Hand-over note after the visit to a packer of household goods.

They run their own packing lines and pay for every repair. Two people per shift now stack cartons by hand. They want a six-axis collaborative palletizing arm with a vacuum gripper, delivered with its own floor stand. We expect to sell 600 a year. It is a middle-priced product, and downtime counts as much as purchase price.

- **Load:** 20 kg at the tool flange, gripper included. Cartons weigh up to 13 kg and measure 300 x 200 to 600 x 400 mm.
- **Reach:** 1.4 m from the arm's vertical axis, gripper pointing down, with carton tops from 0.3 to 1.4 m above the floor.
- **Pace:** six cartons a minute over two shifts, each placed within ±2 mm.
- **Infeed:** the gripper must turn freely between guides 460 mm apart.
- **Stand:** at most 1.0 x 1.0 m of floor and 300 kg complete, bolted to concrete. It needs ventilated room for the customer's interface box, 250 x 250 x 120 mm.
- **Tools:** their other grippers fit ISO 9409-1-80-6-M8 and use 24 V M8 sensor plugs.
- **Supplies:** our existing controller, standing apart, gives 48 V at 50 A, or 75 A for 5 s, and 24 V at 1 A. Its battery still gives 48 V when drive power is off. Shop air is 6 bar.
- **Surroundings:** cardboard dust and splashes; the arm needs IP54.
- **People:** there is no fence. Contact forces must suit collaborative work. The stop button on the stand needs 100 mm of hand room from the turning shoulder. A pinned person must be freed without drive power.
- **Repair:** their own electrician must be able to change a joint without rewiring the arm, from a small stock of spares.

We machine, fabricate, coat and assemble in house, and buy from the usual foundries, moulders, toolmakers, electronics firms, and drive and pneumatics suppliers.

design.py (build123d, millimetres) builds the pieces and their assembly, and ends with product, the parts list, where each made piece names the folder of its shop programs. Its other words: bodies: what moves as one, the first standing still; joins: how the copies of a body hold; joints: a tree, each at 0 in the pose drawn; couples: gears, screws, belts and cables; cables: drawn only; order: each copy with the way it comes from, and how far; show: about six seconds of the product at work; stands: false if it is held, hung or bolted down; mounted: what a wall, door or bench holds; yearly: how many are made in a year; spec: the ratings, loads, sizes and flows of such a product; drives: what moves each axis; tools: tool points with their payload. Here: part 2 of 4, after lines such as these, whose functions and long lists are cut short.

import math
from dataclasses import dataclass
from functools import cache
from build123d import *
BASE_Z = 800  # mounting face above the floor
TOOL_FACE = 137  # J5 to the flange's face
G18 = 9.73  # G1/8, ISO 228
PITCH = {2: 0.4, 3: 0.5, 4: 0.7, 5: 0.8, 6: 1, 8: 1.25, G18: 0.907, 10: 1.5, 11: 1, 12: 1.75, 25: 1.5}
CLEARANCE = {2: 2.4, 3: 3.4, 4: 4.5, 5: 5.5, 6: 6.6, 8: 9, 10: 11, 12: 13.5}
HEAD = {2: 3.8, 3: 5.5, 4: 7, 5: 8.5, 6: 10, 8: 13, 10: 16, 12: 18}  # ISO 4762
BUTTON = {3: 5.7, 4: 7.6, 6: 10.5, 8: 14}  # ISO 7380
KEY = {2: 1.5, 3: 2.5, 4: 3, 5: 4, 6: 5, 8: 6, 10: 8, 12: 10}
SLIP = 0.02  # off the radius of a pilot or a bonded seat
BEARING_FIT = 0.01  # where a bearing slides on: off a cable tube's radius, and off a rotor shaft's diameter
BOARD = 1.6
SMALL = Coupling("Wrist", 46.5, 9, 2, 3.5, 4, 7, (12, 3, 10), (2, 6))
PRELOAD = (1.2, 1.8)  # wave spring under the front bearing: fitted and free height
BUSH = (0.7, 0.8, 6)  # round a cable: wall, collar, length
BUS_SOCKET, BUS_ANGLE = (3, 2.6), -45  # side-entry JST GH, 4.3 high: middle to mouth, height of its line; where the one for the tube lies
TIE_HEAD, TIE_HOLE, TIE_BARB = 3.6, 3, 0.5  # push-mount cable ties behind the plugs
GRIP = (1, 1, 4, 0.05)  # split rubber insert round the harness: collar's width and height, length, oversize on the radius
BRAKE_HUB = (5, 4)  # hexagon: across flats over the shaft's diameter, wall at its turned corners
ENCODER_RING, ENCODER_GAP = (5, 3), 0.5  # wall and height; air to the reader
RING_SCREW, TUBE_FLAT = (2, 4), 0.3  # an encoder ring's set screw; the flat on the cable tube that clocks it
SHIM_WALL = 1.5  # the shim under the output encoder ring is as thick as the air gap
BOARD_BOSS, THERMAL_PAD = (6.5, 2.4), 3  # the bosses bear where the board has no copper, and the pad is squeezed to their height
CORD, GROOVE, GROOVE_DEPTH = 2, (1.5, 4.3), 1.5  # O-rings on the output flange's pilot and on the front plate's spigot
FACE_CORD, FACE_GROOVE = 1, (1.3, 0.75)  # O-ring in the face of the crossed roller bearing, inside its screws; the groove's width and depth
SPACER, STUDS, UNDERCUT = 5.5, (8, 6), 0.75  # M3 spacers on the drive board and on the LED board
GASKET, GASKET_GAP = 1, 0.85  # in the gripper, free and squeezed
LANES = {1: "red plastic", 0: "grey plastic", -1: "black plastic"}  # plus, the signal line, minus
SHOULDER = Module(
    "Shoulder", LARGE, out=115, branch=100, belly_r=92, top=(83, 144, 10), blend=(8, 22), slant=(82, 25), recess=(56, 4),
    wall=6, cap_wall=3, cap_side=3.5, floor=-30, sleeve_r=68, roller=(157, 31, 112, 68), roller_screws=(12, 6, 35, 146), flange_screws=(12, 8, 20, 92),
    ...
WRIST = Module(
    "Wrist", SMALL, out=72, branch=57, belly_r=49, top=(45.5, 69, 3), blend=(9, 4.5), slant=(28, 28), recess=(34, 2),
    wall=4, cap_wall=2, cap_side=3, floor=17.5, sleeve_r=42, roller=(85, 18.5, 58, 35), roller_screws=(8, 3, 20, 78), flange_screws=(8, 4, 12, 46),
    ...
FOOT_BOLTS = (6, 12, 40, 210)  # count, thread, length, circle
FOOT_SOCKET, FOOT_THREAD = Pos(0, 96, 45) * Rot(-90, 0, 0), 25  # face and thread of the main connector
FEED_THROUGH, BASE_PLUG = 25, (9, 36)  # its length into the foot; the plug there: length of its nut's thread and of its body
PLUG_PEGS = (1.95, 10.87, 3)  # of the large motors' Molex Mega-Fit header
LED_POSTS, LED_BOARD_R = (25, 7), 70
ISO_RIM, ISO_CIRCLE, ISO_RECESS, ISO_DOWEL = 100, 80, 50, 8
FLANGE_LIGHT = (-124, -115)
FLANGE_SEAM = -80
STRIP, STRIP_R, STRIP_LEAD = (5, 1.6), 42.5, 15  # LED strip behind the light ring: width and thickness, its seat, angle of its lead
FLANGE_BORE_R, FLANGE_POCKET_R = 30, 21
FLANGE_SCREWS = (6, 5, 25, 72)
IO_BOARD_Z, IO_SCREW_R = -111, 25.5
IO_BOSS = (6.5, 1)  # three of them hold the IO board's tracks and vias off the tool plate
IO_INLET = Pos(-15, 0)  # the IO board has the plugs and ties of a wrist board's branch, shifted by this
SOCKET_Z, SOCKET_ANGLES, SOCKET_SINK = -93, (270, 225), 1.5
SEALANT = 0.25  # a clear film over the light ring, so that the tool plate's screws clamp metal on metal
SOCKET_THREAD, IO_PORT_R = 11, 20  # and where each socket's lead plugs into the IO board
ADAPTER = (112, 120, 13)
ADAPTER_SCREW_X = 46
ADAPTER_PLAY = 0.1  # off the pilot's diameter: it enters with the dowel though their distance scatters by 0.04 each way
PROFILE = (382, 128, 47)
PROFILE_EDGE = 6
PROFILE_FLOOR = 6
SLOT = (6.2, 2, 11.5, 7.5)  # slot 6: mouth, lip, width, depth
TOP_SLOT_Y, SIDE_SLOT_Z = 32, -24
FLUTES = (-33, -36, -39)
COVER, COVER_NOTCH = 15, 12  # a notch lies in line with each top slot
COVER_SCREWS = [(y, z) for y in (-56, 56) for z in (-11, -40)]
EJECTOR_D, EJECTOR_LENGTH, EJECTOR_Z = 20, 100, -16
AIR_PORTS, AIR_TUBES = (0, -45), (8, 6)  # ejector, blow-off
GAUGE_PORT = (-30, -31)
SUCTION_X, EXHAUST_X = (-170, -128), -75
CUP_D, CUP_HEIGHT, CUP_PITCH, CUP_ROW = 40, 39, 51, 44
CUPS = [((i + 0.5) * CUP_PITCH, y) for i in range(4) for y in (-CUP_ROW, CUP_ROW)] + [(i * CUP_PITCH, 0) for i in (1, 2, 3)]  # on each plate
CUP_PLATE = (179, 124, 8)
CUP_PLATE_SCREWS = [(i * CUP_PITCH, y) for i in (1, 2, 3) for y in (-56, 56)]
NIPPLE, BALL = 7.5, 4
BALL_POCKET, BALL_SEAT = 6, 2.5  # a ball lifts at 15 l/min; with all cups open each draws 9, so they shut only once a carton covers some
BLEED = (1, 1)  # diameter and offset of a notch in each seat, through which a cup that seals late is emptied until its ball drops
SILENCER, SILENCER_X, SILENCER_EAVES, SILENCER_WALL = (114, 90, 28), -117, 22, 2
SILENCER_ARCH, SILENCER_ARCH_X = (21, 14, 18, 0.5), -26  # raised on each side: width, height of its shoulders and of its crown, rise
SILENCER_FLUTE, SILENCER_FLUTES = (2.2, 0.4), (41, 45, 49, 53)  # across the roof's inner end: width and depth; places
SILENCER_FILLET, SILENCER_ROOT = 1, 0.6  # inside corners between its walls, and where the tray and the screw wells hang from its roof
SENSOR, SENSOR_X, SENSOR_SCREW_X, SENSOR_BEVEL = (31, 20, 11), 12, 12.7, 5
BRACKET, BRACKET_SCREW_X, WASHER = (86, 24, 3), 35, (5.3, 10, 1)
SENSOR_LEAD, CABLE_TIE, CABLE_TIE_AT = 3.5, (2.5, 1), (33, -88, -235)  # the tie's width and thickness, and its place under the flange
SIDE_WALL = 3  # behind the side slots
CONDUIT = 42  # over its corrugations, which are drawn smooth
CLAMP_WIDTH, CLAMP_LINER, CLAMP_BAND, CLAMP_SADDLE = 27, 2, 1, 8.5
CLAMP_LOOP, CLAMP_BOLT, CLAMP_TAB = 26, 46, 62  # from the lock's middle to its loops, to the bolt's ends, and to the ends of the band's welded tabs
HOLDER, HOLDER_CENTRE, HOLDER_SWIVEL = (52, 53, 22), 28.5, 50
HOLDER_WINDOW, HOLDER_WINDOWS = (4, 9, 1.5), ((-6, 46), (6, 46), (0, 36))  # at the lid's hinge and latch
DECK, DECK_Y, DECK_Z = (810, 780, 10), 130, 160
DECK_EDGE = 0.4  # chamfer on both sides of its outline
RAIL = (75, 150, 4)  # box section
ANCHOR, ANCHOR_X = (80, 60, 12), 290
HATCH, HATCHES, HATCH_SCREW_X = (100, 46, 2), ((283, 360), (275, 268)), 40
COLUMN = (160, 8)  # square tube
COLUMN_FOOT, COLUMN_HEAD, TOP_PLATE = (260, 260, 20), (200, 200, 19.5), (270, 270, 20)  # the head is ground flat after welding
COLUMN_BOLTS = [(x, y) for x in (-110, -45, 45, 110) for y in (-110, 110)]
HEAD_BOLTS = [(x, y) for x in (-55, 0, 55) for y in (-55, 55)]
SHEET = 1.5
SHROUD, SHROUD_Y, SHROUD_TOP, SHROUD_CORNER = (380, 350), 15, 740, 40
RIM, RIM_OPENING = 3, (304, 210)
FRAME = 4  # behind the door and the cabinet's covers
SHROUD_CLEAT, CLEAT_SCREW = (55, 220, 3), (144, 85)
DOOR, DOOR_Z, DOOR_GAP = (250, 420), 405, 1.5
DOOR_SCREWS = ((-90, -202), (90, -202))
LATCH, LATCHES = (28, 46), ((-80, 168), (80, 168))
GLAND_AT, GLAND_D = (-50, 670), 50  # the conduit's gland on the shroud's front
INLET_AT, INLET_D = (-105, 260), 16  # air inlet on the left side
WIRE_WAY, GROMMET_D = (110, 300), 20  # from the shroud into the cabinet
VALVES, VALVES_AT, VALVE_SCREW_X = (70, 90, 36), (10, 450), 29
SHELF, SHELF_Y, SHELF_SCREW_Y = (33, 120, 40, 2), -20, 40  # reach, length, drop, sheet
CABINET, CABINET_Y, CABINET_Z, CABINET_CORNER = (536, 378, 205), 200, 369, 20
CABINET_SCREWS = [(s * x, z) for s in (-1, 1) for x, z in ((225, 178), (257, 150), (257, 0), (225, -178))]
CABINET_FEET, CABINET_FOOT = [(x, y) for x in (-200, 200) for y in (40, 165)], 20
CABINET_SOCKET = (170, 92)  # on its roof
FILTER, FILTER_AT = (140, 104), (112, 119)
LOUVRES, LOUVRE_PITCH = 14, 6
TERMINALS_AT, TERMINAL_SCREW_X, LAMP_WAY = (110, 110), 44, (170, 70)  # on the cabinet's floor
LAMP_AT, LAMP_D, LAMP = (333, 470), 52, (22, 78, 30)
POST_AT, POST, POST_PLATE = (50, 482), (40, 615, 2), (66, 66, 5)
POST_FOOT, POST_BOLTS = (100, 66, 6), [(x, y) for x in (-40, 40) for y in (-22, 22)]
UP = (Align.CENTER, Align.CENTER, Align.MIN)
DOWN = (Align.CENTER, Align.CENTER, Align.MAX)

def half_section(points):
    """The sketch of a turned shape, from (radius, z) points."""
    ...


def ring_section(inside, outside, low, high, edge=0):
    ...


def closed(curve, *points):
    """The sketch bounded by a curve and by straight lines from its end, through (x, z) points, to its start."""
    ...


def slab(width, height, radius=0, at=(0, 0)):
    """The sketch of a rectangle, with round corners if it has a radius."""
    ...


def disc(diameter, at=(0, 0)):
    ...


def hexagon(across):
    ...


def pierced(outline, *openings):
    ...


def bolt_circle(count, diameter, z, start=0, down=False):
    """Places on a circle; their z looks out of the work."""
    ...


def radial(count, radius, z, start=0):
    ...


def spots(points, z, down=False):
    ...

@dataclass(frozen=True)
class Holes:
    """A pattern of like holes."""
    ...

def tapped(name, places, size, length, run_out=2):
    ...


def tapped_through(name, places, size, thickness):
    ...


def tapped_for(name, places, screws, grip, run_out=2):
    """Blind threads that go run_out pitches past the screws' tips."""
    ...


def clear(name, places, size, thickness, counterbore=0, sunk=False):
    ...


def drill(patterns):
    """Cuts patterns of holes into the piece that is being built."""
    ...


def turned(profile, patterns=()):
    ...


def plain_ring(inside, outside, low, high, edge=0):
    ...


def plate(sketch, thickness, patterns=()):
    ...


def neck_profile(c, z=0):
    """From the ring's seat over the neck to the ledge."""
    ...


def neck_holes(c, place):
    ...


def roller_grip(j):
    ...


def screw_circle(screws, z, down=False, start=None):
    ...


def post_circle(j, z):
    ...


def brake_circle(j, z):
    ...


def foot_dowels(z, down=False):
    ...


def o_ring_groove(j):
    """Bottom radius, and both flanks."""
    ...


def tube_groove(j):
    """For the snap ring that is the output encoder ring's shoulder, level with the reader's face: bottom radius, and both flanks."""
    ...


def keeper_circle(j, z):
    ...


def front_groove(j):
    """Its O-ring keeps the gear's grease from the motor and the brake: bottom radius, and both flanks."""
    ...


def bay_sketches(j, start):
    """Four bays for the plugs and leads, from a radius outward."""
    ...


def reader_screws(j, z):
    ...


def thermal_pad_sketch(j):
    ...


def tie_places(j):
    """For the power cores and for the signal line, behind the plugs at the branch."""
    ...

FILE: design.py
def drive_board_sketch(j):
    """The plugs come up from the branch past its flat."""
    r, flat = j.board
    return pierced(disc(2 * r), disc(j.tube_bore), slab(r, 2 * r, at=(flat + r / 2, 0)), *(place * disc(3.2) for place in post_circle(j, 0)),
                   *(place * disc(TIE_HOLE) for place in tie_places(j)))


def make_drive_board(j):
    x, y, d = PLUG_PEGS
    pegs = [Pos(x - j.plugs[2], side * y) * disc(d) for side in (-1, 1) if j is not WRIST]
    return plate(pierced(drive_board_sketch(j), *pegs), BOARD)


def led_board_sketch():
    return pierced(disc(2 * LED_BOARD_R), disc(70), *(place * disc(3.2) for place in post_circle(SHOULDER, 0)))


def make_led_board():
    return plate(led_board_sketch(), BOARD)


def sockets(j):
    """Where the cables meet a drive board: the power plug at the tube, which lies flat on it, and the leads below."""
    side = j.brake[0] / 2 + 5
    return {"tube": (0, j.plugs[0]), "motor": (-j.plugs[2], 0), "brake": (-6, -side), "encoder": (4, -side), "winding": (0, side),
            "lamp": (-25, 52)}


# ================================================================ inside a joint: bought units
def make_roller_outer_ring(j):
    r, inside, rebate = j.roller[0] / 2, j.roller[2] / 2 + 0.05, j.shoulder - roller_grip(j)
    rebate_r, middle, vee = (j.roller_screws[3] - HEAD[j.roller_screws[1]]) / 2 - 1, j.race + j.roller[1] / 2, j.roller[1] / 5
    near, far, floor = j.spline[0] / 2, j.spline[0] / 2 + FACE_GROOVE[0], j.shoulder - FACE_GROOVE[1]
    profile = [(inside, j.race), (rebate_r, j.race), (rebate_r, rebate), (r, rebate), (r, j.shoulder, 0.6),
               (far, j.shoulder), (far, floor), (near, floor), (near, j.shoulder), (inside, j.shoulder),
               (inside, middle + vee), (inside + vee, middle), (inside, middle - vee)]
    return turned(profile, [clear("screws", screw_circle(j.roller_screws, rebate, True), j.roller_screws[1], roller_grip(j))])


def inner_ring_threads(j):
    return tapped_for("flange", screw_circle(j.flange_screws, j.race, True, 0), j.flange_screws, j.out + j.race - j.flange_screws[1] - 0.5)


def cup_pin_holes(j, z, depth):
    return Holes("pins", screw_circle(j.cup_pins, z, start=0), j.cup_pins[1], depth, reamed=True)


def cup_pin_z(j):
    """The pins stand half a diameter into the clamp ring, and keep its threads in line."""
    return j.cup_top + j.cup_pins[1] / 2 - j.cup_pins[2]


def make_roller_inner_ring(j):
    """The rollers are drawn as a ridge on this ring"""
    r, pilot_r, boss_r, bore_r = j.roller[2] / 2, j.roller[3] / 2, j.cup[1] / 2, j.cup[2] / 2
    middle, vee, floor = j.race + j.roller[1] / 2, j.roller[1] / 5, j.shoulder - 1
    profile = [(pilot_r, j.race, 0.8), (r, j.race), (r, middle - vee), (r + vee, middle), (r, middle + vee), (r, j.shoulder), (boss_r, j.shoulder),
               (boss_r, floor), (bore_r, floor), (bore_r, j.cup_seat), (pilot_r, j.cup_seat)]
    return turned(profile, [inner_ring_threads(j), cup_pin_holes(j, floor, floor - cup_pin_z(j) + 0.5),
                            clear("flexspline", screw_circle(j.cup_screws, j.cup_seat, True), j.cup_screws[1], floor - j.cup_seat)])


def make_circular_spline(j):
    inside, r = j.spline[2] / 2 + 0.1, j.spline[0] / 2
    return turned([(inside, j.teeth), (r, j.teeth, 0.5), (r, j.gear_top, 0.5), (inside, j.gear_top)],
                  [clear("screws", screw_circle(j.spline_screws, j.teeth, True), j.spline_screws[1], j.spline[1])])


def keeper_threads(j):
    return Holes("keepers", keeper_circle(j, j.cup_top), j.keepers[0], j.cup[3])


def make_flexspline(j):
    r, low, boss_r, bore_r = j.spline[2] / 2 - 0.1, j.shoulder - 1, j.cup[1] / 2, j.cup[2] / 2
    profile = [(bore_r, low), (boss_r, low, 0.3), (boss_r, low + 2), (r - 0.4, low + 2, 2), (r - 0.4, j.teeth - 1), (r, j.teeth), (r, j.gear_top),
               (r - 1.2, j.gear_top), (r - 1.2, low + 2.8, 1.6), (boss_r, low + 2.8), (boss_r, j.cup_top), (bore_r, j.cup_top)]
    return turned(profile, [clear("screws", screw_circle(j.cup_screws, j.cup_top), j.cup_screws[1], j.cup[3]), cup_pin_holes(j, j.cup_top, j.cup[3] + 1), keeper_threads(j)])


def make_wave_generator(j):
    """The cam with its flexible ball bearing; the few tenths of its ellipse aren't drawn"""
    ball, track = 0.07 * j.spline[2], 0.41 * j.spline[2]
    with BuildPart() as cam:
        revolve(ring_section(j.cam_r, j.spline[2] / 2 - 1.4, j.teeth, j.gear_top, 0.4), Axis.Z)
        for low in (j.teeth, j.gear_top - 1.5):
            revolve(ring_section(track - ball / 2, track + ball / 2, low, low + 1.5), Axis.Z, mode=Mode.SUBTRACT)
    return cam.part


def make_stator(j):
    outside, stack, coil, bore, _, rim = j.motor
    with BuildPart() as stator:
        revolve(ring_section(bore / 2, outside / 2, j.stack, j.stack + stack), Axis.Z)
        revolve(ring_section(bore / 2 + 1.3, outside / 2 - rim, j.stack - coil, j.windings, 1.5), Axis.Z)
    return stator.part


def make_magnet_ring(j):
    return plain_ring(j.motor[4], j.motor[3] - 1.2, j.stack - 2, j.stack + j.motor[1] + 2)


def lip_seal(r, outside, low, high):
    """Its lip is drawn as it lies on the shaft, and looks down toward the grease."""
    web = min(1.2, 0.3 * (outside - r))
    return turned([(r, low + 1), (r + web, low + 0.5), (r + 1.3 * web, high - 1), (outside - web, high - 1), (outside - web, low), (outside, low),
                   (outside, high, 0.4), (r + web / 2, high), (r, low + 2)])


def make_shaft_seal(j):
    return lip_seal(j.track / 2, j.seal[0] / 2, j.gear_top + 1, j.spring_seat - 1)


def make_tube_seal(j):
    return lip_seal(j.tube[0] / 2 - BEARING_FIT, j.journal[1] / 2, j.teeth, j.teeth + j.tube[3])


def make_wave_spring(j):
    (room, free), (waves, strip, _) = PRELOAD, j.spring
    middle, count = j.spring_seat + (room - strip) / 2, 8 * waves
    rims = [Edge.make_spline([Vector(r, 0, middle + (free - strip) / 2 * math.cos(k * math.pi / 4)).rotate(Axis.Z, 360 * k / count) for k in range(count)], periodic=True)
            for r in (j.journal[2] / 2 - 1.8, j.journal[2] / 2 - 0.3)]
    with BuildPart() as spring:
        add(Solid.extrude(Face.make_surface_from_curves(*rims), (0, 0, strip)))
    return spring.part


def snap_ring(size, low):
    groove, width, thickness = size
    with BuildPart() as ring:
        revolve(ring_section(groove / 2, groove / 2 + width, low, low + thickness), Axis.Z, 345)
    return ring.part


def make_snap_ring(j):
    return snap_ring(j.snap, j.rear_top)


def make_tube_snap_ring(j):
    return snap_ring(j.tube_snap, tube_groove(j)[1])


def make_encoder_shim(j):
    return plain_ring(j.tube[0] + 0.1, j.tube[0] + 2 * SHIM_WALL, j.output_ring - ENCODER_GAP, j.output_ring)


def make_cable_bush(hole):
    wall, collar, length = BUSH
    r = hole / 2 - SLIP
    return turned([(r - wall, -length), (r, -length, 0.3), (r, 0), (r + collar, 0), (r + collar, collar), (r - wall, collar, 0.6)])


def lane_diameter(lead, lane):
    return lead.core if lane else lead.line


def make_harness_grip(j):
    """Its hole squeezes it round the cores; its slit is left out"""
    collar, height, length, oversize = GRIP
    r = j.tube_bore / 2 + oversize
    return turned([(0, height - length), (r, height - length, 0.3), (r, 0), (r + collar, 0), (r + collar, height), (0, height)],
                  [Holes("core", [Pos(lane * j.leads[0].pitch, 0, height)], lane_diameter(j.leads[0], lane), length + 1) for lane in LANES])


def push_tie(diameter, span, level):
    """Its head stands on the board at z = 0 and its arrow catches below; what it holds runs along x."""
    (width, strap), stem, barb = CABLE_TIE, TIE_HOLE / 2 - 0.2, TIE_HOLE / 2 + TIE_BARB
    half = [(stem, 0), (stem, -BOARD), (barb, -BOARD), (strap / 2, -BOARD - 2)]
    outside, inside = (slab(span + d, d, 0.49 * d, (0, level)) for d in (diameter + 2 * strap, diameter))
    with BuildPart() as tie:
        extrude(slab(TIE_HEAD, TIE_HEAD + strap, 0.5), level - diameter / 2)
        extrude(Plane.YZ * pierced(outside, inside), width / 2, both=True)
        extrude(Plane.YZ * Face(Wire.make_polygon([*half, *((-y, z) for y, z in reversed(half))])), strap / 2, both=True)
    return tie.part


def make_core_tie(j):
    poles, level, _ = j.mates[1]
    return push_tie(j.leads[1].core, abs(poles), level)


def make_line_tie(lead):
    return push_tie(lead.line, 0, BUS_SOCKET[1])


def make_thermal_pad(j):
    return plate(thermal_pad_sketch(j), THERMAL_PAD)


def o_rings(j):
    """Inside diameter and cord of the three that shut the gear's grease in."""
    return {"O-ring": (2 * o_ring_groove(j)[0], CORD), "front O-ring": (2 * front_groove(j)[0], CORD), "bearing O-ring": (j.spline[0], FACE_CORD)}


def make_o_ring(j, which="O-ring"):
    inside, cord = o_rings(j)[which]
    with BuildPart() as ring:
        Torus((inside + cord) / 2, cord / 2)
    return ring.part


def make_bearing_outer(bore, outside, width):
    middle, vee = (bore + outside) / 4 + 0.03, (outside - bore) / 10
    return turned([(middle + vee, 0), (outside / 2, 0, 0.3), (outside / 2, width, 0.3), (middle + vee, width), (middle, width / 2 + vee),
                   (middle + vee, width / 2), (middle, width / 2 - vee)])


def make_bearing_inner(bore, outside, width):
    """The balls are drawn as a ridge on this ring"""
    middle, vee = (bore + outside) / 4, (outside - bore) / 10
    return turned([(bore / 2, 0, 0.3), (middle - vee, 0), (middle, width / 2 - vee), (middle + vee, width / 2), (middle, width / 2 + vee),
                   (middle - vee, width), (bore / 2, width, 0.3)])


def make_brake(j):
    """Coil body, armature and counter plate, on three sleeves. The body shuts the rear bearing's outer ring into its seat."""
    inside, r, top = j.journal[0] / 2 + BRAKE_HUB[1] + 0.5, j.brake[0] / 2, j.brake_top
    with BuildPart() as body:
        for low, high in ((j.rear_top, top - 5.7), (top - 5.5, top - 4), (top - 1.5, top)):
            revolve(ring_section(inside, r, low, high), Axis.Z)
        extrude([place * disc(5.5) for place in brake_circle(j, j.rear_top)], top - j.rear_top)
        drill([clear("screws", brake_circle(j, top), 3, top - j.rear_top)])
    return body.part


def brake_hub_sketch(j, play=0):
    return (hexagon(j.journal[0] + BRAKE_HUB[0] + play) & disc(j.journal[0] + 2 * BRAKE_HUB[1] + play)).faces()[0]


def hub_screws(j, radius):
    return [radial(1, radius, j.hub_z + share * (j.motor_ring - j.hub_z), 180)[0] for share in (0.3, 0.7)]


def ring_screw(low, radius):
    return radial(1, radius, low + ENCODER_RING[1] / 2, 180)


def hub_threads(j):
    return Holes("set screws", hub_screws(j, j.journal[0] / 2 + BRAKE_HUB[1]), j.brake[3], BRAKE_HUB[1] + 0.3, flat=True)


def ring_thread(bore, low):
    return Holes("set screw", ring_screw(low, bore / 2 + ENCODER_RING[0]), RING_SCREW[0], ENCODER_RING[0] + 0.2, flat=True)


def make_brake_hub(j):
    return plate(Pos(0, 0, j.hub_z) * pierced(brake_hub_sketch(j), disc(j.journal[0] + SLIP)), j.motor_ring - j.hub_z, [hub_threads(j)])


def make_brake_disc(j):
    """It floats along the hub, and finds its own place between armature and counter plate."""
    return plate(Pos(0, 0, j.brake_top - 3.9) * pierced(disc(j.brake[0] - 13), brake_hub_sketch(j, 0.06)), 2.3)


def make_encoder_ring(bore, low):
    (wall, height), inside = ENCODER_RING, (bore + SLIP) / 2
    return turned([(inside, low, 0.3), (bore / 2 + wall, low), (bore / 2 + wall, low + height), (inside, low + height)], [ring_thread(bore, low)])


def make_encoder_reader(j):
    sketch = pierced(disc(2 * j.reader_r), disc(j.tube[0] + 2 * SHIM_WALL + 1), *bay_sketches(j, j.pillar_r - 1),
                     *(place * disc(CLEARANCE[2]) for place in reader_screws(j, 0)))
    return plate(Pos(0, 0, j.reader) * sketch, BOARD)


# ================================================================ standard parts
def screw(profile, size, length, top, key):
    with BuildPart() as piece:
        revolve(half_section([(0, -length), (size / 2, -length, size / 10), *profile, (0, top)]), Axis.Z)
        extrude(Pos(0, 0, top) * hexagon(key), -0.4 * size, mode=Mode.SUBTRACT)
    return piece.part


def make_cap_screw(size, length):
    return screw([(size / 2, 0), (HEAD[size] / 2, 0), (HEAD[size] / 2, size, size / 10)], size, length, size, KEY[size])


def make_sunk_screw(size, length):
    return screw([(size / 2, -0.62 * size), (1.12 * size, 0)], size, length, 0, 0.8 * KEY[size])


def make_button_screw(size, length):
    r = BUTTON[size] / 2
    dome = [(size / 2, 0), (r, 0), (r, 0.1 * size), (0.78 * r, 0.35 * size), (0.42 * size, 0.55 * size)]
    return screw(dome, size, length, 0.55 * size, 0.8 * KEY[size])


def make_set_screw(size, length):
    return screw([(size / 2, 0, size / 10)], size, length, 0, size / 2)


def make_dowel(size, length):
    return turned([(0, 0), (size / 2, 0, size / 10), (size / 2, length, size / 10), (0, length)])


def spacer_thread(length):
    return min(length - 0.8, 6)


def make_spacer(length, stud):
    neck_r = 1.5 - 0.65 * PITCH[3]
    with BuildPart() as spacer:
        revolve(ring_section(0, 0.59 * SPACER, 0, length, 0.08 * SPACER), Axis.Z)
        extrude(Rot(0, 0, 30) * hexagon(SPACER), length, mode=Mode.INTERSECT)
        revolve(half_section([(0, -stud), (1.5, -stud, 0.3), (1.5, -UNDERCUT), (neck_r, -UNDERCUT), (neck_r, 0), (0, 0)]), Axis.Z)
        extrude(Pos(0, 0, length) * disc(3), -spacer_thread(length), mode=Mode.SUBTRACT)
    return spacer.part


def fitting(thread, length, across, height, profile, bore=0):
    """A part that screws into a port: thread below z = 0, hexagon and turned body above."""
    with BuildPart() as piece:
        extrude(pierced(hexagon(across), disc(thread - 0.5)), height, dir=(0, 0, 1))
        revolve(half_section([(0, -length), (thread / 2, -length, 0.5), (thread / 2, height), *profile]), Axis.Z)
        if bore:
            Cylinder(bore / 2, 200, mode=Mode.SUBTRACT)
    return piece.part


def make_main_connector():
    return fitting(FOOT_THREAD, FEED_THROUGH, 30, 5, [(14.5, 5), (14.5, 26, 0.8), (12.5, 26), (12.5, 14), (0, 14)])


def make_base_plug():
    """It ends the base joint's lead and clamps it; its nut draws it onto the main connector's inner end at z = 0."""
    (nut, length), r = BASE_PLUG, FOOT_THREAD / 2
    return turned([(0, 0), (r, 0), (r, nut), (r + 2.5, nut, 0.5), (r + 2.5, -6, 0.5), (r, -6), (r, -length, 3), (0, -length)])


# ================================================================ tool flange
def flange_body_profile():
    top = -WRIST.out
    return [(FLANGE_BORE_R, FLANGE_LIGHT[1], 0.5), (SMALL.r, FLANGE_LIGHT[1], 0.3), (SMALL.r, top, 0.3), *neck_profile(SMALL, top), (FLANGE_BORE_R, top, 0.5)]


def flange_seam():
    return SMALL.r - 0.4, FLANGE_SEAM - 0.5, FLANGE_SEAM + 0.5


def tool_sockets(radius=SMALL.r - SOCKET_SINK):
    return [radial(1, radius, SOCKET_Z, angle)[0] for angle in SOCKET_ANGLES]


def flange_body_holes():
    return [tapped_for("tool plate threads", tool_plate_screws(FLANGE_LIGHT[1]), FLANGE_SCREWS, TOOL_FACE + FLANGE_LIGHT[1] - 6),
            Holes("socket faces", tool_sockets(SMALL.r), 16, SOCKET_SINK, flat=True),
            tapped_through("socket threads", tool_sockets(), SOCKET_THREAD, SMALL.r - FLANGE_BORE_R),
            *neck_holes(SMALL, Pos(0, 0, -WRIST.out))]


def make_flange_body():
    bottom, low, high = flange_seam()
    with BuildPart() as body:
        revolve(half_section(flange_body_profile()), Axis.Z)
        revolve(ring_section(bottom, SMALL.r + 1, low, high), Axis.Z, mode=Mode.SUBTRACT)
        drill(flange_body_holes())
    return body.part


def tool_plate_profile(rim=False):
    """With rim: as it leaves the lathe, with the ring from which the board's bosses are milled."""
    low, high = FLANGE_LIGHT
    pilot_r, face, half = FLANGE_BORE_R - SLIP, IO_BOARD_Z - IO_BOSS[1], IO_BOSS[0] / 2 + 0.5
    ring = [(IO_SCREW_R + half, face), (IO_SCREW_R + half, IO_BOARD_Z), (IO_SCREW_R - half, IO_BOARD_Z), (IO_SCREW_R - half, face)] if rim else []
    return [(0, 6 - TOOL_FACE), (ISO_RECESS / 2, 6 - TOOL_FACE), (ISO_RECESS / 2, -TOOL_FACE, 0.5), (ISO_RIM / 2, -TOOL_FACE, 0.5), (ISO_RIM / 2, low, 1),
            (SMALL.neck_r, low), (SMALL.neck_r, strip_z(), 0.4), (STRIP_R, strip_z()), (STRIP_R, high, 0.3), (pilot_r, high), (pilot_r, face, 0.4),
            *ring, (FLANGE_POCKET_R, face), (FLANGE_POCKET_R, low), (0, low)]


def iso_circle(z, down=False):
    return bolt_circle(6, ISO_CIRCLE, z, 0, down)


def iso_dowel(z, down=False):
    return bolt_circle(1, ISO_CIRCLE, z, 90, down)


def tool_plate_screws(z):
    """One place of the six is taken by the dowel hole."""
    return [place for place in screw_circle(FLANGE_SCREWS, z, True) if place.position.Y < FLANGE_SCREWS[3] / 2 - 1]


def io_board_screws(z):
    return bolt_circle(3, 2 * IO_SCREW_R, z)


def io_boss_sketches():
    return [place * disc(IO_BOSS[0]) for place in io_board_screws(IO_BOARD_Z - IO_BOSS[1])]


def strip_z():
    return FLANGE_LIGHT[1] - 0.5 - STRIP[0]


def strip_lead_way():
    return radial(1, STRIP_R, strip_z() + STRIP[0] / 2, STRIP_LEAD)[0]


def make_led_strip():
    with BuildPart() as strip:
        revolve(Rot(0, 0, STRIP_LEAD + 2) * ring_section(STRIP_R, STRIP_R + STRIP[1], strip_z(), strip_z() + STRIP[0], 0.8), Axis.Z, 356)
    return strip.part


def tool_plate_holes():
    return [tapped("tool threads", iso_circle(-TOOL_FACE, True), 8, 12),
            Holes("tool dowel", iso_dowel(-TOOL_FACE, True), ISO_DOWEL, 9, reamed=True),
            clear("screws to the body", tool_plate_screws(-TOOL_FACE), FLANGE_SCREWS[1], TOOL_FACE + FLANGE_LIGHT[1], 6),
            tapped("board threads", io_board_screws(IO_BOARD_Z), 3, 6),
            Holes("LED strip's lead", [strip_lead_way()], 3, STRIP_R - FLANGE_POCKET_R + 1)]


def make_tool_plate():
    with BuildPart() as tool:
        revolve(half_section(tool_plate_profile()), Axis.Z)
        extrude(io_boss_sketches(), IO_BOSS[1])
        drill(tool_plate_holes())
    return tool.part


def flange_light_profile():
    low, high = FLANGE_LIGHT[0], FLANGE_LIGHT[1] - SEALANT
    return [(SMALL.neck_r + 0.4, low), (SMALL.r + 0.1, low), (SMALL.r, high), (SMALL.neck_r + 0.3, high)]


def make_flange_light_ring():
    return turned(flange_light_profile())


def io_board_sketch():
    return pierced(disc(2 * FLANGE_BORE_R - 1), *(place * disc(3.2) for place in io_board_screws(0)),
                   *(IO_INLET * place * disc(TIE_HOLE) for place in tie_places(WRIST)))


def make_io_board():
    return plate(io_board_sketch(), BOARD)


def make_tool_socket():
    """M8 A-coded, IEC 61076-2-104."""
    return fitting(SOCKET_THREAD, 10, 13, 3, [(5, 5), (4, 5), (4, -1), (0, -1)])


def make_sensor_plug():
    return turned([(0, -1), (4, -1, 0.4), (4, 5), (5.5, 5), (5.5, 13, 0.5), (4.8, 13), (4.8, 24), (3, 32), (0, 32)])


# ================================================================ gripper
def adapter_screws():
    return [(x, y) for x in (-ADAPTER_SCREW_X, ADAPTER_SCREW_X) for y in (-TOP_SLOT_Y, TOP_SLOT_Y)]


def adapter_holes():
    top = ADAPTER[2]
    return [clear("flange screws", iso_circle(0, True), 8, top, 7),
            clear("slot nut screws", spots(adapter_screws(), top), 5, top, 7.5),
            Holes("dowel", iso_dowel(top), ISO_DOWEL, 9, reamed=True)]


def adapter_sketch():
    return slab(*ADAPTER[:2], 3)


ADAPTER_PILOT = (ISO_RECESS - ADAPTER_PLAY, 4)


def make_adapter_plate():
    with BuildPart() as adapter:
        extrude(adapter_sketch(), ADAPTER[2])
        extrude(Pos(0, 0, ADAPTER[2]) * disc(ADAPTER_PILOT[0]), ADAPTER_PILOT[1])
        chamfer(adapter.edges().group_by(Axis.Z)[-1], 0.4)
        drill(adapter_holes())
    return adapter.part


def gripper_outline():
    face = slab(*PROFILE[1:], at=(0, -PROFILE[2] / 2))
    face = face.fillet_2d(PROFILE_EDGE, face.vertices().group_by(Axis.Y)[-1])
    return face.fillet_2d(1, face.vertices().group_by(Axis.Y)[0])


def vacuum_chamber():
    side = PROFILE[1] / 2 - SLOT[3] - SIDE_WALL
    half = [(51.5, PROFILE_FLOOR - PROFILE[2]), (51.5, -35), (side, -32), (side, -18), (51, -14), (51, -2.5), (40, -2.5), (40, -9.5), (24, -9.5), (24, -2.5),
            (12.5, -2.5), (12.5, -21.5), (5.5, -28.5)]
    face = Face(Wire.make_polygon([*half, *((-y, z) for y, z in reversed(half))]))
    return face.fillet_2d(1.5, face.vertices())


def profile_sketch():
    mouth, lip, width, depth = SLOT
    half = [(mouth / 2, 1), (mouth / 2, -lip), (width / 2, -lip), (width / 2, -depth)]
    slot = Face(Wire.make_polygon([*((-y, z) for y, z in half), *reversed(half)]))
    cuts = [vacuum_chamber(), disc(EJECTOR_D - 2, (0, EJECTOR_Z))]
    for side in (-1, 1):
        edge = side * PROFILE[1] / 2
        cuts += [Pos(side * TOP_SLOT_Y, 0) * slot, Pos(edge, SIDE_SLOT_Z) * Rot(0, 0, -90 * side) * slot, *(disc(1.4, (edge, z)) for z in FLUTES)]
    return pierced(gripper_outline(), *cuts)


HALVES = (Rot(0, 0, 0), Rot(0, 0, 180))
SENSOR_SEAT = Pos(SENSOR_X, -PROFILE[1] / 2, SIDE_SLOT_Z) * Rot(90, 0, 0)
PROFILE_END = Plane((-PROFILE[0] / 2, 0, 0), x_dir=(0, -1, 0), z_dir=(-1, 0, 0)).location


def profile_holes():
    def below(points):
        return [half * place for half in HALVES for place in spots(points, -PROFILE[2], True)]

    return [Holes("bleed notches", below([(x + BLEED[1], y) for x, y in CUPS]), BLEED[0], PROFILE_FLOOR + 0.5),
            Holes("ball pockets", below(CUPS), BALL_POCKET, 3, point=118),
            Holes("ball seats", below(CUPS), BALL_SEAT, PROFILE_FLOOR + 0.5),
            tapped("cup plate threads", below(CUP_PLATE_SCREWS), 4, 9),
            Holes("suction ways", spots([(x, 0) for x in SUCTION_X], -PROFILE[2], True), 10, PROFILE[2] + EJECTOR_Z - 5),
            Holes("ejector's seat", [PROFILE_END * Pos(0, EJECTOR_Z)], EJECTOR_D, EJECTOR_LENGTH - 0.2, reamed=True, point=118),
            Holes("exhaust", [Pos(EXHAUST_X, 0, 0)], 12, 12),
            *(tapped("end cover threads", [half * PROFILE_END * place for place in spots(COVER_SCREWS, 0)], 5, 11) for half in HALVES)]


def make_gripper_profile():
    with BuildPart() as profile:
        extrude(Plane.YZ * profile_sketch(), PROFILE[0] / 2, both=True)
        drill(profile_holes())
    return profile.part


def air_ports():
    return [Pos(-y, 0, COVER / 2) * Rot(-90, 0, 0) for y in AIR_PORTS]


def gauge_port():
    return Pos(-GAUGE_PORT[0], GAUGE_PORT[1], COVER)


SCALLOP = (11, 4)  # round the cover's screw heads: width, depth


def scallop_sketches():
    width = SCALLOP[0]
    return [slab(3 * width, width, 5, (x + math.copysign(width, x), y)) for x, y in COVER_SCREWS]


def notch_sketches():
    return [slab(COVER_NOTCH, 30, 4.5, (side * TOP_SLOT_Y, 15 - SLOT[3])) for side in (-1, 1)]


def end_cover_holes():
    return [clear("corner screws", spots(COVER_SCREWS, COVER - SCALLOP[1]), 5, COVER - SCALLOP[1]),
            tapped_through("gauge port", [gauge_port()], G18, COVER),
            Holes("air ways", spots([(-y, EJECTOR_Z) for y in AIR_PORTS], 0, True), 6, COVER / 2),
            Holes("air ports", air_ports(), 8.8, 2 - EJECTOR_Z, G18, 8)]

def make_end_cover():
    with BuildPart() as cover:
        extrude(gripper_outline(), COVER)
        extrude([Pos(0, 0, COVER) * scallop for scallop in scallop_sketches()], SCALLOP[1], dir=(0, 0, -1), mode=Mode.SUBTRACT)
        extrude(notch_sketches(), COVER, mode=Mode.SUBTRACT)
        drill(end_cover_holes())
    return cover.part


def end_gasket_sketch():
    ways = [disc(8, (-y, EJECTOR_Z)) for y in AIR_PORTS] + [disc(10, (-GAUGE_PORT[0], GAUGE_PORT[1]))]
    return pierced(gripper_outline(), *ways, *(disc(CLEARANCE[5], at) for at in COVER_SCREWS))


def make_end_gasket():
    return plate(end_gasket_sketch(), GASKET)


def cup_plate_sketch():
    return slab(*CUP_PLATE[:2], 2, ((PROFILE[0] - CUP_PLATE[0]) / 2, 0))


def cup_plate_holes():
    return [tapped_through("cup threads", spots(CUPS, 0, True), G18, CUP_PLATE[2]), clear("screws", spots(CUP_PLATE_SCREWS, 0, True), 4, CUP_PLATE[2], sunk=True)]


def make_cup_plate():
    return plate(cup_plate_sketch(), CUP_PLATE[2], cup_plate_holes())


def cup_gasket_sketch():
    return pierced(cup_plate_sketch(), *(disc(BALL + 3, at) for at in CUPS), *(disc(CLEARANCE[4], at) for at in CUP_PLATE_SCREWS))


def make_cup_gasket():
    return plate(cup_gasket_sketch(), GASKET)


def make_cup_nipple():
    with BuildPart() as nipple:
        revolve(half_section([(0, -8), (4, -8, 0.5), (4, -1), (6.5, -1), (6.5, 0), (G18 / 2, 0), (G18 / 2, NIPPLE, 0.5), (0, NIPPLE)]), Axis.Z)
        extrude(hexagon(3), 10, both=True, mode=Mode.SUBTRACT)  # air passes the resting ball in the key's corners
    return nipple.part


def make_bellows_cup():
    r, low = CUP_D / 2, -1 - CUP_HEIGHT
    outside = [(7.5, -1), (7.5, -7), (r - 4, -10.5), (r, -13.5), (r, -14.5), (10, -20), (r - 4, -23), (r, -26), (r, -27), (10, -32), (r - 4, -35.5), (r, low + 0.6), (r, low)]
    inside = [(r - 1.5, low), (7.8, -32), (r - 2.5, -26.5), (7.8, -20), (r - 2.5, -14), (4, -8), (4, -1)]
    return turned(outside + inside)


def make_valve_ball():
    with BuildPart() as ball:
        Sphere(BALL / 2)
    return ball.part


def make_ejector():
    """Nozzle at z = 0, suction windows in the waist, diffuser at the far end."""
    r, length = EJECTOR_D / 2, EJECTOR_LENGTH  # both lands are drawn over their O-rings
    profile = [(3, 0), (r, 0, 0.5), (r, 12), (r - 2.5, 12), (r - 2.5, length - 22), (r, length - 22), (r, length, 0.7), (6, length), (1.2, 14), (3, 8)]
    return turned(profile, [Holes("windows", [p for x in SUCTION_X for p in radial(2, r, x + PROFILE[0] / 2)], 5, r - 0.5, flat=True)])


def make_air_fitting():
    return fitting(G18, 6, 13, 5, [(6.4, 5), (6.4, 19), (5, 19), (5, 20.5), (6.8, 20.5), (6.8, 22), (4, 22), (4, 4), (0, 4)], 6)


def make_short_air_fitting():
    return fitting(G18, 6, 12, 4, [(5, 4), (5, 6), (6.5, 6), (6.5, 7.5), (3, 7.5), (3, -3), (0, -3)], 4)


def make_port_plug():
    return screw([(G18 / 2, 0), (6.5, 0), (6.5, 2.5, 0.5)], G18, 6, 2.5, 5)


def make_slot_nut():
    """It hangs under the slot's lips at z = 0."""
    with BuildPart() as nut:
        Box(17, 10.6, 4.1, align=DOWN)
        chamfer(nut.edges().filter_by(Axis.X).group_by(Axis.Z)[0], 1.8)
        Box(17, 5.9, 0.9, align=UP)
        Hole(2.5)
    return nut.part


def silencer_roof(inset):
    """The sketch of what lies under the roof's arc."""
    _, width, height = SILENCER
    roof = Edge.make_three_point_arc((-width / 2, 0, SILENCER_EAVES - inset), (0, 0, height - inset), (width / 2, 0, SILENCER_EAVES - inset))
    return Rot(0, 0, 90) * closed(roof, (width / 2 + 1, -1), (-width / 2 - 1, -1))


def silencer_flutes():
    (width, depth), (length, across, height) = SILENCER_FLUTE, SILENCER
    with BuildPart() as flutes:
        extrude([Pos(x, 0, height + 0.2) * slab(width, across + 4) for x in SILENCER_FLUTES], SILENCER_EAVES - height - 2 * depth, taper=3)
        extrude(silencer_roof(depth), length, both=True, mode=Mode.SUBTRACT)
    return flutes.part


def silencer_body(inset=0):
    """The box's outside, or with an inset the room in it."""
    length, width, height = SILENCER
    with BuildPart() as body:
        extrude(slab(length - 2 * inset, width - 2 * inset, 4 - inset), height + 1, taper=1.5)
        extrude(silencer_roof(inset), length, both=True, mode=Mode.INTERSECT)
        extrude(Pos(8, -12, height) * slab(60 + 2 * inset, 54 + 2 * inset, 3 + inset), -SILENCER_TRAY - inset, taper=2, mode=Mode.SUBTRACT)
        with Locations([(0, y, SILENCER_WALL - inset) for y in (-TOP_SLOT_Y, TOP_SLOT_Y)]), Locations((SILENCER_SCREW_X, 0)):
            Cone(5.5 + inset, 6.2 + inset, height, align=UP, mode=Mode.SUBTRACT)
    return body.part


SILENCER_TRAY, SILENCER_SCREW_X = 8, -38


def silencer_outside():
    body = silencer_body()
    with BuildPart() as outside:
        add(body)
        fillet(outside.faces().filter_by(Plane.XY).sort_by(Axis.Z)[-1].edges(), SILENCER_FILLET)  # round the tray's floor
    return outside.part


def silencer_room():
    """Its ceiling blends into every wall."""
    body, ceiling = silencer_body(SILENCER_WALL), (SILENCER_SCREW_X, 0, SILENCER[2])
    with BuildPart() as room:
        add(body)
        fillet(room.faces().sort_by_distance(ceiling)[0].outer_wire().edges(), SILENCER_FILLET)
        fillet(room.faces().sort_by_distance(ceiling)[0].inner_wires().edges(), SILENCER_ROOT)
    return room.part


def silencer_openings():
    """Exhaust slots in the tray, and the screws' holes."""
    floor = SILENCER[2] - SILENCER_TRAY
    with BuildPart() as openings:
        extrude([Pos(8 + 8 * k, -12, floor + 0.2) * slab(3, 36, 1) for k in range(-2, 3)], -SILENCER_WALL - 0.4, taper=3)
        extrude([Pos(SILENCER_SCREW_X, y, -0.2) * disc(CLEARANCE[5]) for y in (-TOP_SLOT_Y, TOP_SLOT_Y)], SILENCER_WALL + 0.4)
    return openings.part


def silencer_arches():
    width, shoulder, crown, rise = SILENCER_ARCH
    arch = closed(Edge.make_three_point_arc((1 - width / 2, 0, shoulder), (0, 0, crown), (width / 2 - 1, 0, shoulder)), (width / 2, 0), (-width / 2, 0))
    with BuildPart() as arches:
        extrude(slab(SILENCER[0], SILENCER[1] + 2 * rise), SILENCER_EAVES, taper=1.5)
        extrude(Pos(SILENCER_ARCH_X, 0, 0) * arch, SILENCER[1], both=True, mode=Mode.INTERSECT)
    return arches.part


def make_silencer_box():
    outside, arches, room, openings, flutes = silencer_outside(), silencer_arches(), silencer_room(), silencer_openings(), silencer_flutes()
    with BuildPart() as box:
        add(arches)
        extrude(slab(SILENCER[0], SILENCER[1] - SILENCER_WALL), SILENCER_EAVES, mode=Mode.SUBTRACT)
        add(outside)
        add(room, mode=Mode.SUBTRACT)
        add(openings, mode=Mode.SUBTRACT)
        add(flutes, mode=Mode.SUBTRACT)
    return box.part


SILENCER_PAD = (56, 48, 9)  # two layers of open-cell foam fill the room under the exhaust slots


def silencer_pad_sketch():
    return slab(*SILENCER_PAD[:2], 4, (8, -12))


def make_silencer_pad():
    return plate(silencer_pad_sketch(), SILENCER_PAD[2])


def sensor_bracket_sketch():
    return pierced(slab(*BRACKET[:2], 2, (0, 2)), *(disc(CLEARANCE[5], (x, 0)) for x in (-BRACKET_SCREW_X, BRACKET_SCREW_X)))


def sensor_screws(z):
    return spots([(-SENSOR_SCREW_X, -1), (SENSOR_SCREW_X, -1)], z)


def sensor_bracket_holes():
    return [tapped_through("sensor threads", sensor_screws(BRACKET[2]), 3, BRACKET[2])]


def make_sensor_bracket():
    return plate(sensor_bracket_sketch(), BRACKET[2], sensor_bracket_holes())


def make_carton_sensor():
    """It looks down past the cups."""
    with BuildPart() as sensor:
        extrude(slab(*SENSOR[:2], at=(0, 6)), SENSOR[2])
        chamfer(sensor.edges().filter_by(Axis.Z).sort_by_distance((-SENSOR[0], SENSOR[1], 0))[0], SENSOR_BEVEL)  # its lead leaves here
        fillet(sensor.edges().filter_by(Axis.Z), 1)
        extrude(Pos(SENSOR[0] / 2, 6, 2) * slab(5, 13, 1), 7)  # lamp window
        lenses = [Pos(x, 6 - SENSOR[1] / 2, SENSOR[2] / 2) * Rot(90, 0, 0) for x in (-4, 4)]
        drill([Holes("screws", sensor_screws(SENSOR[2]), 3.2, SENSOR[2] + 1), Holes("lenses", lenses, 7, 0.5, flat=True)])
    return sensor.part


def make_cable_tie():
    """Round two turns of the sensor's lead, which run along x."""
    width, strap = CABLE_TIE
    with BuildPart() as tie:
        with BuildSketch(Plane.YZ):
            SlotCenterToCenter(SENSOR_LEAD, SENSOR_LEAD + 2 * strap)
            SlotCenterToCenter(SENSOR_LEAD, SENSOR_LEAD, mode=Mode.SUBTRACT)
        extrude(amount=width / 2, both=True)
        extrude(Pos(0, 0, SENSOR_LEAD / 2 + strap / 2) * slab(width + 2 * strap, 4, 0.5), 4)
    return tie.part


# ================================================================ dress pack
def make_clamp_liner(c):
    half, bed = CLAMP_WIDTH / 2, c.r + CLAMP_LINER
    return turned([(c.r, -half), (bed + 2, -half, 0.8), (bed + 2, 4 - half), (bed, 4 - half), (bed, half - 4), (bed + 2, half - 4), (bed + 2, half, 0.8), (c.r, half)])


def make_band_clamp(c):
    """The band with the holder's saddle toward x. Opposite, its ends are looped round the tension bolt and spot-welded back, over a bridge."""
    bed, width = c.r + CLAMP_LINER, CLAMP_WIDTH - 8
    lock, doubled = -bed - 6, bed + 2 * CLAMP_BAND
    tab = math.degrees(CLAMP_TAB / bed)
    welds = [radial(1, doubled, z, side * tab * share)[0] for side in (-1, 1) for share in (0.82, 0.93) for z in (-width / 4, width / 4)]
    with BuildPart() as clamp:
        Cylinder(bed + CLAMP_BAND, width)
        revolve(Rot(0, 0, 180 - tab) * ring_section(bed, doubled, -width / 2, width / 2), Axis.Z, 2 * tab)
        extrude([weld * disc(3) for weld in welds], 0.3, both=True, mode=Mode.SUBTRACT)
        extrude(slab(14, 30, at=(c.r + CLAMP_SADDLE - 7, 0)), width / 2, both=True)
        extrude([slab(22, 12, 5, (lock + 5, y)) for y in (-CLAMP_LOOP, CLAMP_LOOP)], width / 2, both=True)
        Cylinder(bed, width, mode=Mode.SUBTRACT)
        bolt = Plane.XZ.shift_origin((lock, 0, 0))
        extrude(bolt * disc(6), CLAMP_BOLT, both=True)
        extrude(bolt.offset(CLAMP_BOLT) * disc(11), -14)
        extrude(bolt.offset(CLAMP_BOLT) * hexagon(KEY[6]), -4, mode=Mode.SUBTRACT)
        extrude(Plane.YZ.offset(bed - 1) * disc(6), CLAMP_SADDLE, mode=Mode.SUBTRACT)
    return clamp.part


def make_conduit_holder():
    """It stands on z = 0, and the conduit slides through it along y."""
    width, height, depth = HOLDER
    with BuildPart() as holder:
        extrude(Plane.XZ * slab(width, height, 2, (0, height / 2)), depth / 2, both=True)
        relief = pierced(slab(width - 4, height - 6, 1, (0, HOLDER_CENTRE)), disc(CONDUIT + 4, (0, HOLDER_CENTRE)))
        for side in (-1, 1):
            extrude(Plane.XZ.offset(side * depth / 2) * relief, 3, both=True, mode=Mode.SUBTRACT)
            extrude([Plane.YZ.offset(side * width / 2) * slab(*HOLDER_WINDOW[:2], at=at) for at in HOLDER_WINDOWS], HOLDER_WINDOW[2], both=True, mode=Mode.SUBTRACT)
        extrude(Plane.XZ * disc(CONDUIT + 2, (0, HOLDER_CENTRE)), depth, both=True, mode=Mode.SUBTRACT)
        drill([Holes("screw", [Pos(0, 0, height)], CLEARANCE[6], height + 1, counterbore=(11.5, height - HOLDER_FOOT))])
    return holder.part


HOLDER_FOOT = 4


# ================================================================ station
def box_sketch(width, height, wall):
    return pierced(slab(width, height, 2 * wall), slab(width - 2 * wall, height - 2 * wall, wall))


SIDE_RAIL, CROSS_RAIL = DECK[1], DECK[0] - 2 * RAIL[0]
COLUMN_LENGTH = BASE_Z - DECK_Z - COLUMN_FOOT[2] - COLUMN_HEAD[2] - TOP_PLATE[2]
CLEAT_X = SHROUD[0] / 2 - SHEET - SHROUD_CLEAT[0] / 2
SHROUD_HEIGHT = SHROUD_TOP - RIM - DECK_Z


def make_side_rail():
    return plate(box_sketch(*RAIL), SIDE_RAIL)


def make_cross_rail():
    return plate(box_sketch(*RAIL), CROSS_RAIL, cross_rail_holes())


def cross_rail_holes():
    return [Holes("vent", [Pos(0, -RAIL[1] / 2, 40) * Rot(90, 0, 0)], 6, RAIL[2] + 1)]


def make_rail_plug():
    with BuildPart() as plug:
        extrude(slab(*RAIL[:2], 2 * RAIL[2]), 4)
        extrude(box_sketch(RAIL[0] - 2 * RAIL[2], RAIL[1] - 2 * RAIL[2], RAIL[2] / 2), -18, dir=(0, 0, 1))
    return plug.part


def anchor_sketch():
    return pierced(slab(*ANCHOR[:2], 2), disc(18))


def make_anchor_lug():
    return plate(anchor_sketch(), ANCHOR[2])


def deck_sketch():
    return pierced(slab(*DECK[:2], 8, (0, DECK_Y)), *(slab(56, 28, 6, at) for at in HATCHES))


def cleat_screws():
    return [(i * CLEAT_SCREW[0], SHROUD_Y + k * CLEAT_SCREW[1]) for i in (-1, 1) for k in (-1, 1)]


def hatch_screws():
    return [(x + side * HATCH_SCREW_X, y) for x, y in HATCHES for side in (-1, 1)]


def cabinet_feet():
    return [(x, CABINET_Y + y) for x, y in CABINET_FEET]


def post_bolts():
    return [(POST_AT[0] + x, POST_AT[1] + y) for x, y in POST_BOLTS]


def deck_holes():
    top = DECK[2]
    return [tapped_through("column threads", spots(COLUMN_BOLTS, top), 10, top),
            tapped_through("shroud, hatch, cabinet and post threads", spots(cleat_screws() + hatch_screws() + cabinet_feet() + post_bolts(), top), 6, top),
            tapped_through("lamp thread", spots([LAMP_AT], top), 8, top)]


def make_deck():
    with BuildPart() as deck:
        extrude(deck_sketch(), DECK[2], dir=(0, 0, 1))
        chamfer([edge for face in deck.faces().filter_by(Plane.XY) for edge in face.outer_wire().edges()], DECK_EDGE)
        drill(deck_holes())
    return deck.part


def hatch_sketch():
    return pierced(slab(*HATCH[:2], 3), *(disc(CLEARANCE[6], (x, 0)) for x in (-HATCH_SCREW_X, HATCH_SCREW_X)))


def make_hatch():
    return plate(hatch_sketch(), HATCH[2])


def column_foot_sketch():
    return pierced(slab(*COLUMN_FOOT[:2], 12), disc(60))


def column_foot_holes():
    return [clear("bolts", spots(COLUMN_BOLTS, COLUMN_FOOT[2]), 10, COLUMN_FOOT[2])]


def make_column_foot():
    return plate(column_foot_sketch(), COLUMN_FOOT[2], column_foot_holes())


def valve_screws(z):
    return spots([(-VALVE_SCREW_X, 0), (VALVE_SCREW_X, 0)], z)


VALVE_SEAT = Rot(0, 0, 90) * Pos(VALVES_AT[0], -COLUMN[0] / 2, VALVES_AT[1] - DECK_Z - COLUMN_FOOT[2]) * Rot(90, 0, 0)  # behind the door


def column_holes():
    return [tapped_through("valve threads", [VALVE_SEAT * place for place in valve_screws(0)], 4, COLUMN[1])]


def make_column():
    return plate(box_sketch(COLUMN[0], *COLUMN), COLUMN_LENGTH, column_holes())


def column_head_sketch():
    return pierced(slab(*COLUMN_HEAD[:2], 12), disc(50))


def column_head_holes():
    return [tapped_through("top plate threads", spots(HEAD_BOLTS, COLUMN_HEAD[2]), 12, COLUMN_HEAD[2])]


def make_column_head():
    return plate(column_head_sketch(), COLUMN_HEAD[2], column_head_holes())


def top_plate_sketch():
    return slab(*TOP_PLATE[:2], 25)


def shelf_screws(x):
    return [Pos(x, SHELF_Y + y, TOP_PLATE[2] - SHELF_INSET) * Rot(0, 90, 0) for y in (-SHELF_SCREW_Y, SHELF_SCREW_Y)]


def top_plate_holes():
    top = TOP_PLATE[2]
    return [tapped_through("foot threads", screw_circle(FOOT_BOLTS, top, start=0), 12, top),
            Holes("foot dowels", foot_dowels(top), 8, 11, reamed=True),
            clear("column bolts", spots(HEAD_BOLTS, top), 12, top, 12.5),
            tapped("shelf threads", shelf_screws(TOP_PLATE[0] / 2), 6, 12)]


def make_top_plate():
    return plate(top_plate_sketch(), TOP_PLATE[2], top_plate_holes())


SHELF_TIES, SHELF_INSET = (-35, 0, 35), 12  # holes for cable ties
SHELF_FLAP = 26  # bent down at the far end


def make_cable_shelf():
    """In the top plate's coordinates."""
    reach, length, drop, t = SHELF
    x, top = TOP_PLATE[0] / 2, TOP_PLATE[2]
    with BuildPart() as shelf:
        with BuildSketch(Plane.XZ.offset(-SHELF_Y)) as angle:
            Polygon((x, top - drop), (x + t, top - drop), (x + t, top - t), (x + reach, top - t), (x + reach, top), (x, top), align=None)
            fillet(angle.vertices().sort_by_distance((x, top))[0], 2 * t)
            fillet(angle.vertices().sort_by_distance((x + t, top - t))[0], t)
        extrude(amount=length / 2, both=True)
        with BuildSketch(Plane.YZ.offset(x + reach)) as flap:
            start, end = SHELF_Y + length / 2, SHELF_Y + length / 2 + 3 * t
            Polygon((start, top - t), (end - t, top - t), (end - t, top - drop), (end, top - drop), (end, top), (start, top), align=None)
            for corner, radius in (((end, top), 2 * t), ((end - t, top - t), t)):
                fillet(flap.vertices().sort_by_distance(corner)[0], radius)
        extrude(amount=-SHELF_FLAP)
        drill([clear("screws", shelf_screws(x + t), 6, t), Holes("ties", spots([(x + reach - SHELF_INSET, SHELF_Y + y) for y in SHELF_TIES], top), 5, t + 1)])
    return shelf.part


def wrap_sketch(width, height, corner):
    """A sheet wrapped round four corners; its welded seam lies in the middle of the -x side."""
    return pierced(slab(width, height, corner), slab(width - 2 * SHEET, height - 2 * SHEET, corner - SHEET), slab(10, 0.4, at=(-width / 2, 0)))


def wall_place(size, side, along, z):
    """A place on the outside of a wrap. Sides count from -y round by +x; along runs the same way, from the side's middle."""
    return Rot(0, 0, 90 * side) * Pos(along, -size[1 - side % 2] / 2, z) * Rot(90, 0, 0)


def make_wrap(size, corner, length, openings):
    with BuildPart() as wrap:
        extrude(wrap_sketch(*size[:2], corner), length, dir=(0, 0, 1))
        for *where, sketch in openings.values():
            extrude(wall_place(size, *where) * sketch, 2 * SHEET, both=True, mode=Mode.SUBTRACT)
    return wrap.part


def shroud_openings():
    return {"gland": (0, GLAND_AT[0], GLAND_AT[1] - DECK_Z, disc(GLAND_D + 0.5)),
            "door": (1, 0, DOOR_Z - DECK_Z, slab(DOOR[0] + 2 * DOOR_GAP, DOOR[1] + 2 * DOOR_GAP, 4)),
            "wires": (2, -WIRE_WAY[0], WIRE_WAY[1] - DECK_Z, disc(GROMMET_D)),
            "inlet": (3, SHROUD_Y - INLET_AT[0], INLET_AT[1] - DECK_Z, disc(INLET_D + 0.5))}


def make_shroud():
    return make_wrap(SHROUD, SHROUD_CORNER, SHROUD_HEIGHT, shroud_openings())


def shroud_rim_sketch():
    return pierced(slab(*SHROUD, SHROUD_CORNER, (0, SHROUD_Y)), slab(*RIM_OPENING, 8))


def make_shroud_rim():
    return plate(shroud_rim_sketch(), RIM)


def shroud_cleat_sketch():
    return pierced(slab(*SHROUD_CLEAT[:2], 2), *(disc(7, (CLEAT_SCREW[0] - CLEAT_X, k * CLEAT_SCREW[1])) for k in (-1, 1)))


def make_shroud_cleat():
    return plate(shroud_cleat_sketch(), SHROUD_CLEAT[2])


def door_frame_sketch():
    return pierced(slab(DOOR[0] + 20, DOOR[1] + 30, 3), slab(DOOR[0] - 20, DOOR[1] - 32, 5))


def door_frame_holes():
    return [tapped_through("door threads", spots(DOOR_SCREWS, FRAME), 4, FRAME)]


def make_door_frame():
    return plate(door_frame_sketch(), FRAME, door_frame_holes())


def latch_cutout(at=(0, 0)):
    return slab(LATCH[0] - 5, LATCH[1] - 5, 1, at)


def door_sketch():
    return pierced(slab(*DOOR, 3), *(latch_cutout(at) for at in LATCHES), *(disc(CLEARANCE[4], at) for at in DOOR_SCREWS))


def make_door():
    return plate(door_sketch(), SHEET)


def add_barbs(width, length):
    """Two sprung barbs that catch behind a sheet whose face is z = 0."""
    barb = half_section([(width / 2 - 1, -SHEET), (width / 2 + 0.5, -SHEET), (width / 2 - 1, -SHEET - 4)])
    for half in HALVES:
        extrude(half * barb, length / 2, both=True)


def make_door_latch():
    with BuildPart() as latch:
        extrude(slab(*LATCH, 3), 2)
        extrude(latch_cutout(), -10)
        extrude(Pos(0, LATCH[1] / 2, -SHEET - FRAME - 0.5) * slab(14, 18), -3)  # bolt
        extrude(Pos(0, 2, 2) * slab(15, 22, 2), -10, mode=Mode.SUBTRACT)  # finger pocket
        add_barbs(LATCH[0] - 5, 12)
    return latch.part


def cabinet_openings():
    """The wrap's z runs from its back to its front; side 0 is its floor."""
    def floor(x, y, diameter):
        return 0, x, CABINET[2] - y, disc(diameter)

    return {"filter": (1, FILTER_AT[1], CABINET[2] - FILTER_AT[0], slab(FILTER[1] - 14, FILTER[0] - 14, 2)),
            "socket": (2, -CABINET_SOCKET[0], CABINET[2] - CABINET_SOCKET[1], disc(INLET_D + 0.5)),
            "lamp": floor(*LAMP_WAY, GROMMET_D),
            **{f"terminals {side}": floor(TERMINALS_AT[0] + side * TERMINAL_SCREW_X, TERMINALS_AT[1], CLEARANCE[4]) for side in (-1, 1)},
            **{f"foot {k}": floor(*at, 7) for k, at in enumerate(CABINET_FEET)}}


def make_cabinet_wrap():
    return make_wrap(CABINET, CABINET_CORNER, CABINET[2], cabinet_openings())


def cabinet_inside(gap=0):
    return slab(CABINET[0] - 2 * (SHEET + gap), CABINET[1] - 2 * (SHEET + gap), CABINET_CORNER - SHEET - gap)


def cabinet_back_sketch():
    return pierced(cabinet_inside(1), *(disc(CLEARANCE[4], at) for at in CABINET_SCREWS))


def make_cabinet_back():
    return plate(cabinet_back_sketch(), SHEET)


def cabinet_frame_sketch():
    return pierced(cabinet_inside(0.1), slab(CABINET[0] - 42, CABINET[1] - 42, 8))


def cabinet_frame_holes():
    return [tapped_through("cover threads", spots(CABINET_SCREWS, FRAME), 4, FRAME)]


def make_cabinet_frame():
    return plate(cabinet_frame_sketch(), FRAME, cabinet_frame_holes())


def cabinet_cover_sketch():
    return pierced(cabinet_back_sketch(), disc(GROMMET_D, (WIRE_WAY[0], WIRE_WAY[1] - CABINET_Z)))


def make_cabinet_cover():
    return plate(cabinet_cover_sketch(), SHEET)


def make_vent_filter():
    width, height = FILTER
    with BuildPart() as vent:
        extrude(slab(height, width, 4), 8, taper=12)
        extrude(slab(height - 14, width - 14, 2), -8)
        extrude(slab(height - 20, width - 20), -8, mode=Mode.SUBTRACT)
        extrude([slab(LOUVRE_PITCH / 2, width - 22, at=(LOUVRE_PITCH * (k - (LOUVRES - 1) / 2), 0)) for k in range(LOUVRES)], 8, mode=Mode.SUBTRACT)
        add_barbs(height - 14, 30)
    return vent.part


def make_grommet():
    r = GROMMET_D / 2
    return turned([(r - 3, 2), (r + 1.5, 2, 0.8), (r + 1.5, 0), (r, 0), (r, -SHEET), (r + 1.5, -SHEET), (r + 1.5, -SHEET - 2, 1.4), (r - 3, -SHEET - 2)])


def make_terminal_strip():
    with BuildPart() as strip:
        extrude(slab(100, 30, 2), 10)
        extrude([slab(5.6, 28, at=(6.2 * (k - 5.5), 0)) for k in range(12)], 30)
        extrude([disc(4, (x, 0)) for x in (-TERMINAL_SCREW_X, TERMINAL_SCREW_X)], 10, mode=Mode.SUBTRACT)
    return strip.part


VALVE_PORT_X, VALVE_PORT_Z = 11, 25
SWITCH_PORT = Pos(2 * VALVE_PORT_X, 22, VALVE_PORT_Z) * Rot(0, 90, 0)  # on the blow-off outlet, which stands at the gripper's vacuum while its valve is shut
